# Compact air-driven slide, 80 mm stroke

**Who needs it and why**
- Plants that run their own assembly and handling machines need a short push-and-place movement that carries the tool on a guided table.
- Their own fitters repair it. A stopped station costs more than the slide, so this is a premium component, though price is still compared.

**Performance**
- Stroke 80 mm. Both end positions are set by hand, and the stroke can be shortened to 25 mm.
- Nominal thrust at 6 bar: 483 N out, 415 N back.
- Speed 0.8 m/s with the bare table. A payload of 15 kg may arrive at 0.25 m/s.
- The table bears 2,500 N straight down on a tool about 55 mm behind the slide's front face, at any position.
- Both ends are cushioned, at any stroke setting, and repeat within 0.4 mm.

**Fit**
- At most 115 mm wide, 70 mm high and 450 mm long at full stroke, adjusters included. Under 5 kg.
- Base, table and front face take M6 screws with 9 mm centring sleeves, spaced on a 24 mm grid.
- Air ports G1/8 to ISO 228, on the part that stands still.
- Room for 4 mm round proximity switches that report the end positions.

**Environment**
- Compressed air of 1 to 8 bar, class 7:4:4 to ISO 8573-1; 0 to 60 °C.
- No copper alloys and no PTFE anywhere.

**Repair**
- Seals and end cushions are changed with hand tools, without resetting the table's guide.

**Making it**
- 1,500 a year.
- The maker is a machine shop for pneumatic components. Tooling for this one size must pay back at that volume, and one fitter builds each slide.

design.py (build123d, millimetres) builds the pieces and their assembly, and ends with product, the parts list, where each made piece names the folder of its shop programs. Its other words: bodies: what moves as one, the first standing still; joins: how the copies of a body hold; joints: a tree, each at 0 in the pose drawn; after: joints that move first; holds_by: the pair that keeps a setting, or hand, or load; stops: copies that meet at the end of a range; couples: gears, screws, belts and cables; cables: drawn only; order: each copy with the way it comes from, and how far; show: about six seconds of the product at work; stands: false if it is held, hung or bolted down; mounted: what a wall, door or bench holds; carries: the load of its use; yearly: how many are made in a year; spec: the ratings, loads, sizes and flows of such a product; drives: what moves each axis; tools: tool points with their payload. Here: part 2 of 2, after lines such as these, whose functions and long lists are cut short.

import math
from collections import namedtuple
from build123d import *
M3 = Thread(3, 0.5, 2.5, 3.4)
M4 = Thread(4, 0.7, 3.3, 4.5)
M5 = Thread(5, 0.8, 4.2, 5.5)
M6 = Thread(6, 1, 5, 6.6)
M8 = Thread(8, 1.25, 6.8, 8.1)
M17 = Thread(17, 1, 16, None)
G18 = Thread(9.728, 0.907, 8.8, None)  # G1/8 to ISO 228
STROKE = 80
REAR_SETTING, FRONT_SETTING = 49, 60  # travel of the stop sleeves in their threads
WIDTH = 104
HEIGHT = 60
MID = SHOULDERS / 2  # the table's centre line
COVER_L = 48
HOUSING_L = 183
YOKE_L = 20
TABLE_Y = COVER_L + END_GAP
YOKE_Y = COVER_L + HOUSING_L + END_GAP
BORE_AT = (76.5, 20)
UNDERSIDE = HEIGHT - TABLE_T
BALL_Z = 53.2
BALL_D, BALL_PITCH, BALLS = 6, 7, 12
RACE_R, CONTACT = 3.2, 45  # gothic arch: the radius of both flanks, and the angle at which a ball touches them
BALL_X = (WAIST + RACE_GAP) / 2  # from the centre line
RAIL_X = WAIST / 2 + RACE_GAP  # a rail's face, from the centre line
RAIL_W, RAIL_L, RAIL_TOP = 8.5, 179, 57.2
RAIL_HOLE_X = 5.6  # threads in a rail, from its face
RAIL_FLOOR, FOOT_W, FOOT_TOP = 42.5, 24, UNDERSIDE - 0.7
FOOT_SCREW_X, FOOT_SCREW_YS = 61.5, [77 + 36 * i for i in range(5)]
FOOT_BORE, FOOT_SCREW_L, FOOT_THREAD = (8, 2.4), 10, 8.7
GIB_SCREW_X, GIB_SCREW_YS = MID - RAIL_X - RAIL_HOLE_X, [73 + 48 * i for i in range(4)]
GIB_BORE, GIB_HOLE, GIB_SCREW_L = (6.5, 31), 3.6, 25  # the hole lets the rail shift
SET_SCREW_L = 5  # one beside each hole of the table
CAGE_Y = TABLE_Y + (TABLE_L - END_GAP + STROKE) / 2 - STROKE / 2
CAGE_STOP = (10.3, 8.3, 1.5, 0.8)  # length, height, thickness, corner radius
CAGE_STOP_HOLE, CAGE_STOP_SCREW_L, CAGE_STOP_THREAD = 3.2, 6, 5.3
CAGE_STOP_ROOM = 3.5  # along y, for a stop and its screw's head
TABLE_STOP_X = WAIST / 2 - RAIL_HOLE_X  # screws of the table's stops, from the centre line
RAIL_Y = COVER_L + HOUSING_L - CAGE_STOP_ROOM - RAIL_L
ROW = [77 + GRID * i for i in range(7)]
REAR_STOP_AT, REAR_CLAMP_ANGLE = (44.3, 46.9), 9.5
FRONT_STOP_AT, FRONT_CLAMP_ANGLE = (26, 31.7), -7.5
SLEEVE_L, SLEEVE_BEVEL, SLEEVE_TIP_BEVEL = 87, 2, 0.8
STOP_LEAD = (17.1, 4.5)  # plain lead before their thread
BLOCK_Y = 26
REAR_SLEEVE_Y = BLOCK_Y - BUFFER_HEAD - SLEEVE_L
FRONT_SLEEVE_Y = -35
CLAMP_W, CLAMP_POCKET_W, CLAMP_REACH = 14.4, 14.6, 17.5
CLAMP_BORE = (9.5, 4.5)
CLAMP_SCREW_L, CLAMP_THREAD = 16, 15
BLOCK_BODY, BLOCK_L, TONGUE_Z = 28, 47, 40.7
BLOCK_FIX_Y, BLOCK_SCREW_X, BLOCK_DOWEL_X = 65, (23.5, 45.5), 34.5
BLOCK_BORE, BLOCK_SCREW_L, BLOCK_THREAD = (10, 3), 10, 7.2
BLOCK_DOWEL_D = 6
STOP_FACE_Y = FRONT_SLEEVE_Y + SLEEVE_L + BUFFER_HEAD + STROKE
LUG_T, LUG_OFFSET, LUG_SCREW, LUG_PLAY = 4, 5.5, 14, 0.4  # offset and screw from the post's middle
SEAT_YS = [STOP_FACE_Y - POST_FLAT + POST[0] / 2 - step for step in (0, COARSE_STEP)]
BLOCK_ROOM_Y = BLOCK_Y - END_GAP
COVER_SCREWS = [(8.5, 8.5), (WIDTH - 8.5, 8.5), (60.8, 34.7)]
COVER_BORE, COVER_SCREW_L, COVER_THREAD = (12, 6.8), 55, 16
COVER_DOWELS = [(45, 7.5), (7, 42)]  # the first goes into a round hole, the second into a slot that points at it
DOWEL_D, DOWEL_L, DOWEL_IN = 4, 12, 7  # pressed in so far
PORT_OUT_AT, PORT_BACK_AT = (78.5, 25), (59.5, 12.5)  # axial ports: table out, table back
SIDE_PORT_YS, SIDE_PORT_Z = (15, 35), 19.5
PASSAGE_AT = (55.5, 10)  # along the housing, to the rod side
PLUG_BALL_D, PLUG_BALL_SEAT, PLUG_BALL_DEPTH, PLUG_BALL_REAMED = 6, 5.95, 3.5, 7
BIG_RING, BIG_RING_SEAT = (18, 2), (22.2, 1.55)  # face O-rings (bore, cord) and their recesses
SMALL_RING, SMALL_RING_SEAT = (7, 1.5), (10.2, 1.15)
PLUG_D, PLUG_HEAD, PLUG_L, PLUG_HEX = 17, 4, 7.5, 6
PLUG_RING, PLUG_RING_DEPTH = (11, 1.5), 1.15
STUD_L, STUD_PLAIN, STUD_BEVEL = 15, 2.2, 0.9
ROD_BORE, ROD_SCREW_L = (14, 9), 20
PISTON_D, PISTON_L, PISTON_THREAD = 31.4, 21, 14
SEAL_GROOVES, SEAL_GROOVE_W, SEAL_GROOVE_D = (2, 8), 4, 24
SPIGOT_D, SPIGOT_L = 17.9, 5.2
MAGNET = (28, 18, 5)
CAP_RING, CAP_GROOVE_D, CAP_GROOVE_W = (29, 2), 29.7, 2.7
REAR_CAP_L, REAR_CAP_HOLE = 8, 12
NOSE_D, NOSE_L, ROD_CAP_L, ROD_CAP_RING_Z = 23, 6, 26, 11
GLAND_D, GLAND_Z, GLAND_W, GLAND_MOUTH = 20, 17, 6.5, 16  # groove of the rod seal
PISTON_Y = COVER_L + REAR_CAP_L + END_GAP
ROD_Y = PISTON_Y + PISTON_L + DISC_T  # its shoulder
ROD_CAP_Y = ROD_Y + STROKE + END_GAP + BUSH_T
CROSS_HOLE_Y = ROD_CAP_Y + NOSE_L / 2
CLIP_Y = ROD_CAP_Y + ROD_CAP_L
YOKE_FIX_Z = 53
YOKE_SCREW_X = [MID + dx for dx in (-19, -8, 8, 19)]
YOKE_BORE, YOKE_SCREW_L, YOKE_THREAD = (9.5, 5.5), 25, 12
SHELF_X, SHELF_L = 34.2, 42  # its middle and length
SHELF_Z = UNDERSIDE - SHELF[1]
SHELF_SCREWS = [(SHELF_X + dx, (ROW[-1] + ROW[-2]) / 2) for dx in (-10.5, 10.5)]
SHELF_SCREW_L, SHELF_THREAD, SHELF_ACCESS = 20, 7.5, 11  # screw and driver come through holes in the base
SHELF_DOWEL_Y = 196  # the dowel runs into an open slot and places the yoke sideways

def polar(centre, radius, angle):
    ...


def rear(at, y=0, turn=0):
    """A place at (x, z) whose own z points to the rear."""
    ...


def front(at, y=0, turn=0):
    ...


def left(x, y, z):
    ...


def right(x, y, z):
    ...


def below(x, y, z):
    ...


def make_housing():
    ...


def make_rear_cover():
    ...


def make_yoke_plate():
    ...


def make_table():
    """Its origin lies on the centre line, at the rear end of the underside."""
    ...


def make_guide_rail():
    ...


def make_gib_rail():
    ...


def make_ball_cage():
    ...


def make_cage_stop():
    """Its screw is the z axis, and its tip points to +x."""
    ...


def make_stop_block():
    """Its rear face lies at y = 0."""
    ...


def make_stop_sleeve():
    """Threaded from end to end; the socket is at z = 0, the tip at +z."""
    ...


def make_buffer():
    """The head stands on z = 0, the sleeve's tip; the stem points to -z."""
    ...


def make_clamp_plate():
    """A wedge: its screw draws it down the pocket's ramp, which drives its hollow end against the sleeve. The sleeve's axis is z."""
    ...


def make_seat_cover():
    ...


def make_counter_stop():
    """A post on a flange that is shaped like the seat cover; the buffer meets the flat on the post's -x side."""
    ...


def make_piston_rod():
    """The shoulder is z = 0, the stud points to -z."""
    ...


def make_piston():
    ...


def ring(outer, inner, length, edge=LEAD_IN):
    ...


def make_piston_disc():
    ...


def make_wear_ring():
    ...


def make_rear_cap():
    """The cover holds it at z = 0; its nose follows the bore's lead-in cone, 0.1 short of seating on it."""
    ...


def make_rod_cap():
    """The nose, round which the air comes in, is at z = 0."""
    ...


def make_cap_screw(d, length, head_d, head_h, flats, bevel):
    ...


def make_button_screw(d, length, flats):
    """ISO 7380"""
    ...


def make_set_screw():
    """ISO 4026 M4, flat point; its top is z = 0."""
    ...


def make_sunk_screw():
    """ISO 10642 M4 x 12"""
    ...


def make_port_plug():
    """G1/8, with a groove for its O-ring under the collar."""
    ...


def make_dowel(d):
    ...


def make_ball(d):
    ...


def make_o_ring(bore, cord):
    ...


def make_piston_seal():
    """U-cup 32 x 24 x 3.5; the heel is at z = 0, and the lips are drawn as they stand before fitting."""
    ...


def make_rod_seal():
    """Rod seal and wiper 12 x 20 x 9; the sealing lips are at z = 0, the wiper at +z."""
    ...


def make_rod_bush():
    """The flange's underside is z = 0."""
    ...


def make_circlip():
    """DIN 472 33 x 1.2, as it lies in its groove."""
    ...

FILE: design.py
REAR_CLAMP_AT = polar(REAR_STOP_AT, CLAMP_REACH, REAR_CLAMP_ANGLE)
FRONT_CLAMP_AT = polar(FRONT_STOP_AT, CLAMP_REACH, FRONT_CLAMP_ANGLE)
BALL_PLACES = [(side, (MID + side * BALL_X, CAGE_Y + (i - (BALLS - 1) / 2) * BALL_PITCH, BALL_Z)) for side in (-1, 1) for i in range(BALLS)]
WASHER_T = 1.6

if __name__ == "__main__":
    cage, ball, cage_stop, set_screw = make_ball_cage(), make_ball(BALL_D), make_cage_stop(), make_set_screw()
    foot_screw, cage_stop_screw = make_button_screw(M4.d, FOOT_SCREW_L, 2.5), make_button_screw(M3.d, CAGE_STOP_SCREW_L, 2)
    gib_screw, shelf_screw = make_cap_screw(M3.d, GIB_SCREW_L, 5.5, 3, 2.5, 0.3), make_cap_screw(M6.d, SHELF_SCREW_L, 10, 6, 5, 0.5)
    sleeve, buffer, clamp_plate = make_stop_sleeve(), make_buffer(), make_clamp_plate()
    clamp_screw = make_cap_screw(M6.d, CLAMP_SCREW_L, 9, CLAMP_BORE[1], 5, 1)
    cover_screw = make_cap_screw(M6.d, COVER_SCREW_L, 10, 6, 5, 0.5)
    yoke_screw = make_cap_screw(M5.d, YOKE_SCREW_L, 8.5, 5, 4, 0.4)
    block_screw, seat_screw, dowel = make_button_screw(M5.d, BLOCK_SCREW_L, 3), make_sunk_screw(), make_dowel(DOWEL_D)
    plug, plug_ring, sealing_ball = make_port_plug(), make_o_ring(*PLUG_RING), make_ball(PLUG_BALL_D)
    piston_seal, cap_ring = make_piston_seal(), make_o_ring(*CAP_RING)
    seats = [Plane((0, y, FRONT_STOP_AT[1]), x_dir=(0, 1, 0), z_dir=(-1, 0, 0)).location for y in SEAT_YS]
    magnet_y, washer_y = PISTON_Y + PISTON_L - SPIGOT_L, YOKE_Y + YOKE_L - ROD_BORE[1]
    cage_stops = [*[front((MID + side * (RAIL_X + RAIL_HOLE_X), BALL_Z), RAIL_Y + RAIL_L, 90 + 90 * side) for side in (-1, 1)],
                  *[rear((MID + side * TABLE_STOP_X, BALL_Z), TABLE_Y + CAGE_STOP_ROOM, 90 - 90 * side) for side in (-1, 1)]]
    assembly = Compound(children=[
        Pos(0, COVER_L, 0) * make_housing(),  # Housing-1
        Pos(0, 0, 0) * make_rear_cover(),  # Rear cover-1
        *[rear(at, COVER_BORE[1]) * cover_screw for at in COVER_SCREWS],  # Cover screw
        *[front(at, COVER_L + DOWEL_IN - DOWEL_L) * dowel for at in COVER_DOWELS],  # Dowel
        *[rear(at, 0, 30) * plug for at in (PORT_OUT_AT, PORT_BACK_AT)],  # Port plug
        *[rear(at, -PLUG_RING_DEPTH / 2) * plug_ring for at in (PORT_OUT_AT, PORT_BACK_AT)],  # Plug O-ring
        front(BORE_AT, COVER_L - BIG_RING_SEAT[1] / 2) * make_o_ring(*BIG_RING),  # Chamber O-ring-1
        front(PASSAGE_AT, COVER_L - SMALL_RING_SEAT[1] / 2) * make_o_ring(*SMALL_RING),  # Passage O-ring-1
        front(PASSAGE_AT, COVER_L + HOUSING_L - PLUG_BALL_DEPTH) * sealing_ball,  # Sealing ball-1
        right(WIDTH - PLUG_BALL_DEPTH, CROSS_HOLE_Y, PASSAGE_AT[1]) * sealing_ball,  # Sealing ball-2
        front(BORE_AT, COVER_L) * make_rear_cap(),  # Rear cap-1
        front(BORE_AT, COVER_L + REAR_CAP_L / 2) * cap_ring,  # Cap O-ring-1
        front(BORE_AT, ROD_CAP_Y) * make_rod_cap(),  # Rod cap-1
        front(BORE_AT, ROD_CAP_Y + ROD_CAP_RING_Z + CAP_GROOVE_W / 2) * cap_ring,  # Cap O-ring-2
        rear(BORE_AT, ROD_CAP_Y) * make_rod_bush(),  # Rod bush-1
        front(BORE_AT, ROD_CAP_Y + GLAND_Z) * make_rod_seal(),  # Rod seal-1
        front(BORE_AT, CLIP_Y) * make_circlip(),  # Circlip-1
        front(BORE_AT, PISTON_Y) * make_piston(),  # Piston-1
        rear(BORE_AT, PISTON_Y + SEAL_GROOVES[0] + SEAL_GROOVE_W) * piston_seal,  # Piston seal-1
        front(BORE_AT, PISTON_Y + SEAL_GROOVES[1]) * piston_seal,  # Piston seal-2
        front(BORE_AT, magnet_y) * ring(*MAGNET),  # Magnet-1
        front(BORE_AT, magnet_y) * make_wear_ring(),  # Wear ring-1
        front(BORE_AT, PISTON_Y + PISTON_L) * make_piston_disc(),  # Piston disc-1
        front(BORE_AT, ROD_Y) * make_piston_rod(),  # Piston rod-1
        Pos(0, YOKE_Y, 0) * make_yoke_plate(),  # Yoke plate-1
        front(BORE_AT, washer_y) * ring(12, 6.4, WASHER_T, 0.1),  # Rod washer-1
        front(BORE_AT, washer_y + WASHER_T) * make_cap_screw(M6.d, ROD_SCREW_L, 10, 6, 5, 0.5),  # Rod screw-1
        *[front((x, YOKE_FIX_Z), YOKE_Y + YOKE_L - YOKE_BORE[1]) * yoke_screw for x in YOKE_SCREW_X],  # Yoke screw
        *[below(x, y, SHELF_Z) * shelf_screw for x, y in SHELF_SCREWS],  # Shelf screw
        below(SHELF_X, SHELF_DOWEL_Y, UNDERSIDE + DOWEL_IN) * dowel,  # Dowel-3
        Pos(MID, TABLE_Y, UNDERSIDE) * make_table(),  # Table-1
        Pos(MID + RAIL_X, RAIL_Y, BALL_Z) * make_guide_rail(),  # Guide rail-1
        *[Pos(FOOT_SCREW_X, y, FOOT_TOP - FOOT_BORE[1]) * foot_screw for y in FOOT_SCREW_YS],  # Rail screw
        Pos(MID - RAIL_X, RAIL_Y, BALL_Z) * make_gib_rail(),  # Gib rail-1
        *[below(GIB_SCREW_X, y, GIB_BORE[1]) * gib_screw for y in GIB_SCREW_YS],  # Gib screw
        *[left(MID - RAIL_X - RAIL_W - SET_SCREW_L, y, BALL_Z) * set_screw for y in ROW],  # Preload screw
        *[right(MID + side * BALL_X, CAGE_Y, BALL_Z) * cage for side in (-1, 1)],  # Ball cage
        *[rear((x, z), y, 90) * ball for _, (x, y, z) in BALL_PLACES],  # Ball
        *[place * cage_stop for place in cage_stops],  # Cage stop
        *[place * Pos(0, 0, CAGE_STOP[2]) * cage_stop_screw for place in cage_stops],  # Cage stop screw
        Pos(0, BLOCK_Y, 0) * make_stop_block(),  # Stop block-1
        *[below(x, BLOCK_FIX_Y, TONGUE_Z + BLOCK_BORE[1]) * block_screw for x in BLOCK_SCREW_X],  # Block screw
        below(BLOCK_DOWEL_X, BLOCK_FIX_Y, UNDERSIDE + DOWEL_IN) * make_dowel(BLOCK_DOWEL_D),  # Block dowel-1
        front(REAR_STOP_AT, REAR_SLEEVE_Y) * sleeve,  # Stop sleeve-1
        front(FRONT_STOP_AT, FRONT_SLEEVE_Y) * sleeve,  # Stop sleeve-2
        front(REAR_STOP_AT, REAR_SLEEVE_Y + SLEEVE_L) * buffer,  # Buffer-1
        front(FRONT_STOP_AT, FRONT_SLEEVE_Y + SLEEVE_L) * buffer,  # Buffer-2
        rear(REAR_STOP_AT, 0, REAR_CLAMP_ANGLE) * clamp_plate,  # Clamp plate-1
        rear(FRONT_STOP_AT, BLOCK_Y, FRONT_CLAMP_ANGLE) * clamp_plate,  # Clamp plate-2
        rear(REAR_CLAMP_AT, CLAMP_BORE[1], 30) * clamp_screw,  # Bright clamp screw-1
        rear(FRONT_CLAMP_AT, BLOCK_Y + CLAMP_BORE[1], 30) * clamp_screw,  # Black clamp screw-1
        seats[0] * make_counter_stop(),  # Counter-stop-1
        seats[1] * make_seat_cover(),  # Seat cover-1
        *[seat * Pos(LUG_SCREW, 0, 0) * seat_screw for seat in seats],  # Seat screw
    ])


def copies(name, first, last):
    return [f"{name}-{i}" for i in range(first, last + 1)]


def thread(male, size, start, end):
    return {"male": male, "d": size.d, "pitch": size.pitch, "from": start, "to": end}


def put(names, way, travel):
    return {"put": [names] if isinstance(names, str) else names, "from": way, "travel": travel}


def on_axis(at, y):
    return [at[0], y, at[1]]


REAR, FRONT, LEFT, RIGHT, BELOW, ABOVE = [0, -1, 0], [0, 1, 0], [-1, 0, 0], [1, 0, 0], [0, 0, -1], [0, 0, 1]
ALUMINIUM, MATT = "aluminium 6063-T6", "matt anodised aluminium"
HNBR = {"material": "rubber NBR", "finish": "black rubber"}  # hydrogenated (HNBR)
CLAMP_SCREW = {"bought": "small-head socket cap screw M6 x 16, head 9 x 4.5, class 10.9, with locking patch", "material": "bolt steel 23MnB4", "grams": 4.9,
               "threads": [thread(True, M6, [0, 0, 0], [0, 0, -CLAMP_SCREW_L])]}
BLOW = 2500  # N: 0.5 J, the thrust of 8 bar and the weight of a 15 kg payload, taken up in the cushion
CAGES, ROLLING = {-1: "left cage", 1: "right cage"}, {"friction": True, "planet": True}
BALL_SPIN = math.degrees(1 / (BALL_D * math.cos(math.radians(CONTACT))))  # degrees for each mm of the table
REAR_TURNS, FRONT_TURNS = (360 * setting / M17.pitch for setting in (REAR_SETTING, FRONT_SETTING))

product = {
    "name": "Pneumatic mini slide, bore 32, stroke 80",
    "yearly": 1500,
    "pieces": {
        "Housing": {"folder": "housing", "material": ALUMINIUM, "finish": "anodised aluminium"},
        "Rear cover": {"folder": "rear_cover", "material": ALUMINIUM, "finish": MATT,
                       "threads": [thread(False, M17, on_axis(REAR_STOP_AT, STOP_LEAD[1]), on_axis(REAR_STOP_AT, BLOCK_ROOM_Y))]},
        "Yoke plate": {"folder": "yoke_plate", "material": "aluminium 6061-T6", "finish": MATT},
        "Table": {"folder": "table", "material": "bearing steel 100Cr6", "finish": "#d4d5d7 ground steel"},
        "Guide rail": {"folder": "guide_rail", "material": "bearing steel 100Cr6", "finish": "ground steel"},
        "Gib rail": {"folder": "gib_rail", "material": "bearing steel 100Cr6", "finish": "ground steel"},
        "Ball cage": {"folder": "ball_cage", "material": "acetal (POM)", "finish": "black plastic"},
        "Cage stop": {"folder": "cage_stop", "material": "stainless spring steel 301", "finish": "stainless steel"},
        "Stop block": {"folder": "stop_block", "material": "aluminium 6061-T6", "finish": MATT,
                       "threads": [thread(False, M17, on_axis(FRONT_STOP_AT, STOP_LEAD[1]), on_axis(FRONT_STOP_AT, BLOCK_BODY))]},
        "Stop sleeve": {"folder": "stop_sleeve", "material": "stainless steel 303", "finish": "stainless steel",
                        "threads": [thread(True, M17, [0, 0, 0], [0, 0, SLEEVE_L])]},
        "Buffer": {"folder": "buffer", "material": "TPU", "finish": "black rubber"},
        "Clamp plate": {"folder": "clamp_plate", "material": "aluminium 6061-T6", "finish": MATT},
        "Counter-stop": {"folder": "counter_stop", "material": "alloy steel 42CrMo4", "finish": "blackened steel"},
        "Seat cover": {"folder": "seat_cover", "material": "aluminium 5052-H32", "finish": MATT},
        "Piston rod": {"folder": "piston_rod", "material": "stainless steel 303", "finish": "polished stainless steel",
                       "threads": [thread(True, M8, [0, 0, -STUD_PLAIN], [0, 0, -STUD_L])]},
        "Piston": {"folder": "piston", "material": "aluminium 6061-T6", "finish": "aluminium",
                   "threads": [thread(False, M8, [0, 0, PISTON_L], [0, 0, PISTON_L - PISTON_THREAD])]},
        "Piston disc": {"folder": "piston_disc", "material": "aluminium 6061-T6", "finish": "aluminium"},
        "Wear ring": {"folder": "wear_ring", "material": "acetal (POM)", "finish": "white plastic"},
        "Rod cap": {"folder": "rod_cap", "material": "aluminium 6061-T6", "finish": "aluminium"},
        "Rear cap": {"folder": "rear_cap", "material": "aluminium 6061-T6", "finish": "aluminium"},
        "Cover screw": {"bought": f"ISO4762 M6x{COVER_SCREW_L}", "finish": "zinc steel"},
        "Rod screw": {"bought": f"ISO4762 M6x{ROD_SCREW_L}", "finish": "zinc steel"},
        "Rod washer": {"bought": "ISO7089 M6"},
        "Yoke screw": {"bought": f"ISO4762 M5x{YOKE_SCREW_L}", "finish": "zinc steel"},
        "Shelf screw": {"bought": f"ISO4762 M6x{SHELF_SCREW_L}", "finish": "zinc steel"},
        "Block screw": {"bought": f"ISO7380 M5x{BLOCK_SCREW_L}"},
        "Rail screw": {"bought": f"ISO7380 M4x{FOOT_SCREW_L}"},
        "Gib screw": {"bought": f"ISO4762 M3x{GIB_SCREW_L}"},
        "Preload screw": {"bought": f"ISO4026 M4x{SET_SCREW_L}", "finish": "zinc steel"},
        "Cage stop screw": {"bought": f"ISO7380 M3x{CAGE_STOP_SCREW_L}"},
        "Seat screw": {"bought": "ISO10642 M4x12", "finish": "zinc steel"},
        "Bright clamp screw": {**CLAMP_SCREW, "finish": "zinc steel"},
        "Black clamp screw": {**CLAMP_SCREW, "finish": "blackened steel"},
        "Dowel": {"bought": f"ISO2338 {DOWEL_D}x{DOWEL_L}"},
        "Block dowel": {"bought": f"ISO2338 {BLOCK_DOWEL_D}x{DOWEL_L}"},
        "Ball": {"bought": f"BALL {BALL_D}"},
        "Sealing ball": {"bought": f"BALL {PLUG_BALL_D}"},
        "Port plug": {"bought": "blanking plug G1/8 with O-ring groove, collar 17, hexagon socket 6", "material": "free-cutting steel 11SMnPb30", "finish": "zinc steel",
                      "grams": 9.5, "threads": [thread(True, G18, [0, 0, 0], [0, 0, -PLUG_L])]},
        "Plug O-ring": {"bought": "ORING {}x{}".format(*PLUG_RING), **HNBR},
        "Chamber O-ring": {"bought": "ORING {}x{}".format(*BIG_RING), **HNBR},
        "Passage O-ring": {"bought": "ORING {}x{}".format(*SMALL_RING), **HNBR},
        "Cap O-ring": {"bought": "ORING {}x{}".format(*CAP_RING), **HNBR},
        "Piston seal": {"bought": "pneumatic piston lip seal 32 x 24 x 3.5, HNBR u-cup, 12 bar", **HNBR, "grams": 1},
        "Rod seal": {"bought": "pneumatic rod lip seal with wiper 12 x 20 x 9, HNBR u-cup, 12 bar", **HNBR, "grams": 1.3},
        "Rod bush": {"bought": "flanged plain bush 12 x 14 x 12, flange 20, plastic, PTFE-free", "material": "filled pa6 with solid lubricant", "finish": "dark grey plastic", "grams": 0.94},
        "Circlip": {"bought": "bore circlip DIN 472 33 x 1.2, groove 34.7 x 1.3", "material": "spring steel", "finish": "blackened spring steel", "grams": 2.4},
        "Magnet": {"bought": "ring magnet 28 x 18 x 5, magnetised along, plastic-bonded ferrite", "material": "ferrite", "finish": "dark grey plastic", "grams": 6.5},
    },
    "bodies": {
        "frame": ["Housing-1", "Rear cover-1"],
        "carriage": ["Table-1", "Yoke plate-1", "Piston rod-1", "Piston-1", "Piston disc-1", "Wear ring-1", "Magnet-1", "Piston seal-1", "Piston seal-2",
                     "Rod screw-1", "Rod washer-1", *copies("Yoke screw", 1, 4), "Shelf screw-1", "Shelf screw-2", "Dowel-3",
                     *copies("Cage stop", 3, 4), *copies("Cage stop screw", 3, 4),
                     "Stop block-1", "Block screw-1", "Block screw-2", "Block dowel-1", "Clamp plate-2", "Black clamp screw-1"],
        "left cage": ["Ball cage-1"],
        "right cage": ["Ball cage-2"],
        **{f"ball {n}": [f"Ball-{n}"] for n in range(1, 2 * BALLS + 1)},
        "rear sleeve": ["Stop sleeve-1", "Buffer-1"],
        "front sleeve": ["Stop sleeve-2", "Buffer-2"],
    },
    # The rod's stud and all screws but those of cover and clamps go in with thread locker.
    # Tightening, N m: shelf screws 10, cover and rod screws 6, yoke screws 4.5, block screws 4, seat and rail screws 2.5, clamp screws 2,
    # gib screws 1.3, cage stop screws 1, preload screws 0.15 (45 N on each ball contact).
    "joins": [
        ["Sealing ball-1", "Housing-1", "press"], ["Sealing ball-2", "Housing-1", "press"],  # they seal metal on metal
        ["Dowel-1", "Housing-1", "press"], ["Dowel-2", "Housing-1", "press"],
        ["Dowel-3", "Table-1", "press"], ["Block dowel-1", "Table-1", "press"], ["Block dowel-1", "Stop block-1", "press"],
        ["Rod bush-1", "Rod cap-1", "press"], ["Circlip-1", "Housing-1", "snap"],
        ["Buffer-1", "Stop sleeve-1", "snap"], ["Buffer-2", "Stop sleeve-2", "snap"],
    ],
    "joints": [
        {"name": "slide", "type": "slide", "on": "frame", "moves": "carriage", "at": [MID, CAGE_Y, BALL_Z], "axis": FRONT, "range": [0, STROKE]},
        {"name": "left cage", "type": "slide", "on": "frame", "moves": "left cage", "at": [MID - BALL_X, CAGE_Y, BALL_Z], "axis": FRONT, "range": [0, STROKE / 2]},
        {"name": "right cage", "type": "slide", "on": "frame", "moves": "right cage", "at": [MID + BALL_X, CAGE_Y, BALL_Z], "axis": FRONT, "range": [0, STROKE / 2]},
        # A ball lies loose in its pocket and turns about no fixed pin
        *[{"name": f"ball {n}", "type": "hinge", "on": CAGES[side], "moves": f"ball {n}", "at": at, "axis": [0, 0, -side]} for n, (side, at) in enumerate(BALL_PLACES, 1)],
        {"name": "rear stop", "type": "screw", "on": "frame", "moves": "rear sleeve", "at": on_axis(REAR_STOP_AT, 0), "axis": FRONT, "pitch": M17.pitch,
         "range": [0, REAR_TURNS], "after": {"slide": REAR_SETTING}, "holds_by": ["Clamp plate-1", "Stop sleeve-1"]},
        {"name": "front stop", "type": "screw", "on": "carriage", "moves": "front sleeve", "at": on_axis(FRONT_STOP_AT, BLOCK_Y), "axis": FRONT, "pitch": M17.pitch,
         "range": [0, FRONT_TURNS], "after": {"slide": STROKE - FRONT_SETTING}, "holds_by": ["Clamp plate-2", "Stop sleeve-2"]},
    ],
    # The stroke is counted to where a buffer touches; the thrust squeezes it by up to the cushion's length
    "stops": [
        {"joint": "slide", "at": 0, "between": ["Stop block-1", "Buffer-1"]},
        {"joint": "slide", "at": STROKE, "between": ["Buffer-2", "Counter-stop-1"]},
    ],
    # The balls roll between table and rail, so each cage travels half as far as the table
    "couples": [
        {"follows": "left cage", "drive": "slide", "ratio": 0.5, "between": [f"Ball-{BALLS // 2}", "Gib rail-1"], **ROLLING},
        {"follows": "right cage", "drive": "slide", "ratio": 0.5, "between": [f"Ball-{BALLS + BALLS // 2}", "Guide rail-1"], **ROLLING},
        *[{"follows": f"ball {n}", "drive": "slide", "ratio": BALL_SPIN, "between": [f"Ball-{n}", "Table-1"], **ROLLING} for n in range(1, 2 * BALLS + 1)],
    ],
    # 415 N back and 483 N out at 6 bar
    "drives": [{"joint": "slide", "by": ["Housing-1", "Piston-1"], "rated": 415, "peak": 483, "speed": 800, "brake": False}],
    "tools": [{"on": "Table-1", "at": [MID, ROW[-2], HEIGHT], "payload_kg": 15}],
    "carries": [{"on": ["Table-1"], "newtons": 2500}],
    # Supply: compressed air, 1 to 8 bar, from an outside 5/2 valve to the two side ports; an outside dump valve is the stop circuit.
    # The yoke closes on the housing with the full thrust, so the machine that carries the slide must guard it.
    # The slide has no electric part: the piston's magnet works switches that the user clamps in the two slots.
    "cables": [],
    "order": [
        {"put": ["Housing-1"]},
        put("Sealing ball-1", FRONT, 10),
        put("Sealing ball-2", RIGHT, 10),
        put(["Dowel-1", "Dowel-2"], REAR, 10),
        put("Guide rail-1", FRONT, 190),
        put(copies("Rail screw", 1, 5), ABOVE, 25),  # tightened with the rail pushed against the back of its slot
        put("Gib rail-1", FRONT, 190),
        put(copies("Gib screw", 1, 4), BELOW, 60),  # left loose, with the rail at the back of its slot
        {"group": "rod cap", "steps": [{"put": ["Rod cap-1"]}, put("Rod bush-1", REAR, 15), put("Rod seal-1", FRONT, 15), put("Cap O-ring-2", REAR, 20)]},
        put("@rod cap", FRONT, 70),
        put("Circlip-1", FRONT, 45),
        {"group": "piston", "steps": [{"put": ["Piston-1"]}, put("Piston seal-2", FRONT, 20), put("Piston seal-1", REAR, 10), put("Magnet-1", FRONT, 10),
                                      put("Wear ring-1", FRONT, 10), put("Piston disc-1", FRONT, 10), put("Piston rod-1", FRONT, 20)]},
        put("@piston", REAR, 200),  # a fitting sleeve covers the rod's flats as they pass the seal
        {"group": "rear cap", "steps": [{"put": ["Rear cap-1"]}, put("Cap O-ring-1", REAR, 10)]},
        put("@rear cap", REAR, 15),
        {"group": "table", "steps": [
            {"put": ["Table-1"]},
            put(["Dowel-3", "Block dowel-1"], BELOW, 10),
            put(copies("Cage stop", 3, 4), REAR, 10),
            put(copies("Cage stop screw", 3, 4), REAR, 12),
            put("Stop block-1", BELOW, 15),
            put(["Block screw-1", "Block screw-2"], BELOW, 40),
            put("Clamp plate-2", REAR, 12),
            put("Black clamp screw-1", REAR, 25)]},
        put("@table", REAR, 200),
        # The balls click into their pockets; the greased cages slide in freely while the gib rail stands back
        {"group": "right cage", "steps": [{"put": ["Ball cage-2"]}, put(copies("Ball", BALLS + 1, 2 * BALLS), RIGHT, 10)]},
        put("@right cage", FRONT, 145),
        {"group": "left cage", "steps": [{"put": ["Ball cage-1"]}, put(copies("Ball", 1, BALLS), LEFT, 10)]},
        put("@left cage", FRONT, 145),
        put(copies("Cage stop", 1, 2), FRONT, 10),
        put(copies("Cage stop screw", 1, 2), FRONT, 12),
        put(copies("Preload screw", 1, len(ROW)), LEFT, 10),  # each is set while the cage lies before it; then the gib screws are tightened
        put(["Counter-stop-1", "Seat cover-1"], LEFT, 40),
        put(["Seat screw-1", "Seat screw-2"], LEFT, 15),
        {"group": "cover", "steps": [{"put": ["Rear cover-1"]}, put(["Chamber O-ring-1", "Passage O-ring-1"], FRONT, 10),
                                     put("Clamp plate-1", REAR, 12), put("Bright clamp screw-1", REAR, 25)]},
        put("@cover", REAR, 30),
        put(copies("Cover screw", 1, 3), REAR, 65),
        put("Yoke plate-1", FRONT, 50),
        put(copies("Yoke screw", 1, 4), FRONT, 35),
        put(copies("Shelf screw", 1, 2), BELOW, 60),  # drawn snug before the yoke screws are tightened
        put("Rod washer-1", FRONT, 15),
        put("Rod screw-1", FRONT, 30),  # tightened last, so that the rod centres itself
        {"group": "rear sleeve", "steps": [{"put": ["Stop sleeve-1"]}, put("Buffer-1", FRONT, 10)]},
        put("@rear sleeve", REAR, 30),
        {"group": "front sleeve", "steps": [{"put": ["Stop sleeve-2"]}, put("Buffer-2", FRONT, 10)]},
        put("@front sleeve", REAR, 65),
        {"group": "upper plug", "steps": [{"put": ["Port plug-1"]}, put("Plug O-ring-1", FRONT, 10)]},
        put("@upper plug", REAR, 12),
        {"group": "lower plug", "steps": [{"put": ["Port plug-2"]}, put("Plug O-ring-2", FRONT, 10)]},
        put("@lower plug", REAR, 12),
    ],
    "show": [
        {"move": {"slide": STROKE}, "seconds": 1},
        {"move": {"slide": 0}, "seconds": 1},
        {"move": {"front stop": FRONT_TURNS / 2}, "seconds": 1},
        {"move": {"slide": STROKE - FRONT_SETTING / 2}, "seconds": 0.7},
        {"move": {"rear stop": REAR_TURNS / 2}, "seconds": 1},
        {"move": {"slide": REAR_SETTING / 2}, "seconds": 0.6},
        {"move": {"slide": STROKE - FRONT_SETTING / 2}, "seconds": 0.6},
    ],
    "stands": False,
    "mounted": ["Housing-1"],
    "spec": {
        "size": [WIDTH, None, HEIGHT],
        "grams": 4231,
        "mates": [["Rear cover-1", "G1/8"], ["Table-1", "M6"], ["Yoke plate-1", "M6"], ["Housing-1", "M6"]],
        "work": [{"drive": "slide", "by": "fluid", "out": "slide", "travel": STROKE, "newtons": 415, "rated": 483}],
        "loads": [{"in": "Housing-1", "bar": 8},
                  {"on": "Counter-stop-1", "newtons": BLOW, "way": FRONT, "at": on_axis(FRONT_STOP_AT, STOP_FACE_Y)},
                  {"on": "Stop block-1", "newtons": BLOW, "way": REAR, "at": on_axis(FRONT_STOP_AT, BLOCK_Y + BLOCK_BODY / 2)},
                  {"on": "Rear cover-1", "newtons": BLOW, "way": REAR, "at": on_axis(REAR_STOP_AT, BLOCK_ROOM_Y / 2)},
                  {"on": "Table-1", "newtons": 2500, "way": BELOW, "at": [MID, ROW[-2], HEIGHT]},
                  {"on": "Yoke plate-1", "newtons": BLOW, "way": REAR, "at": [MID, YOKE_Y + YOKE_L, 26]}],
        "flows": [{"of": "air", "bar": 8, "bore": 4, "in": [WIDTH - 3, SIDE_PORT_YS[0], SIDE_PORT_Z], "out": on_axis(BORE_AT, PISTON_Y - 1)},
                  {"of": "air", "bar": 8, "bore": 4, "in": [WIDTH - 3, SIDE_PORT_YS[1], SIDE_PORT_Z], "out": [BORE_AT[0] + 11, ROD_CAP_Y - 10, BORE_AT[1]]}],
    },
}
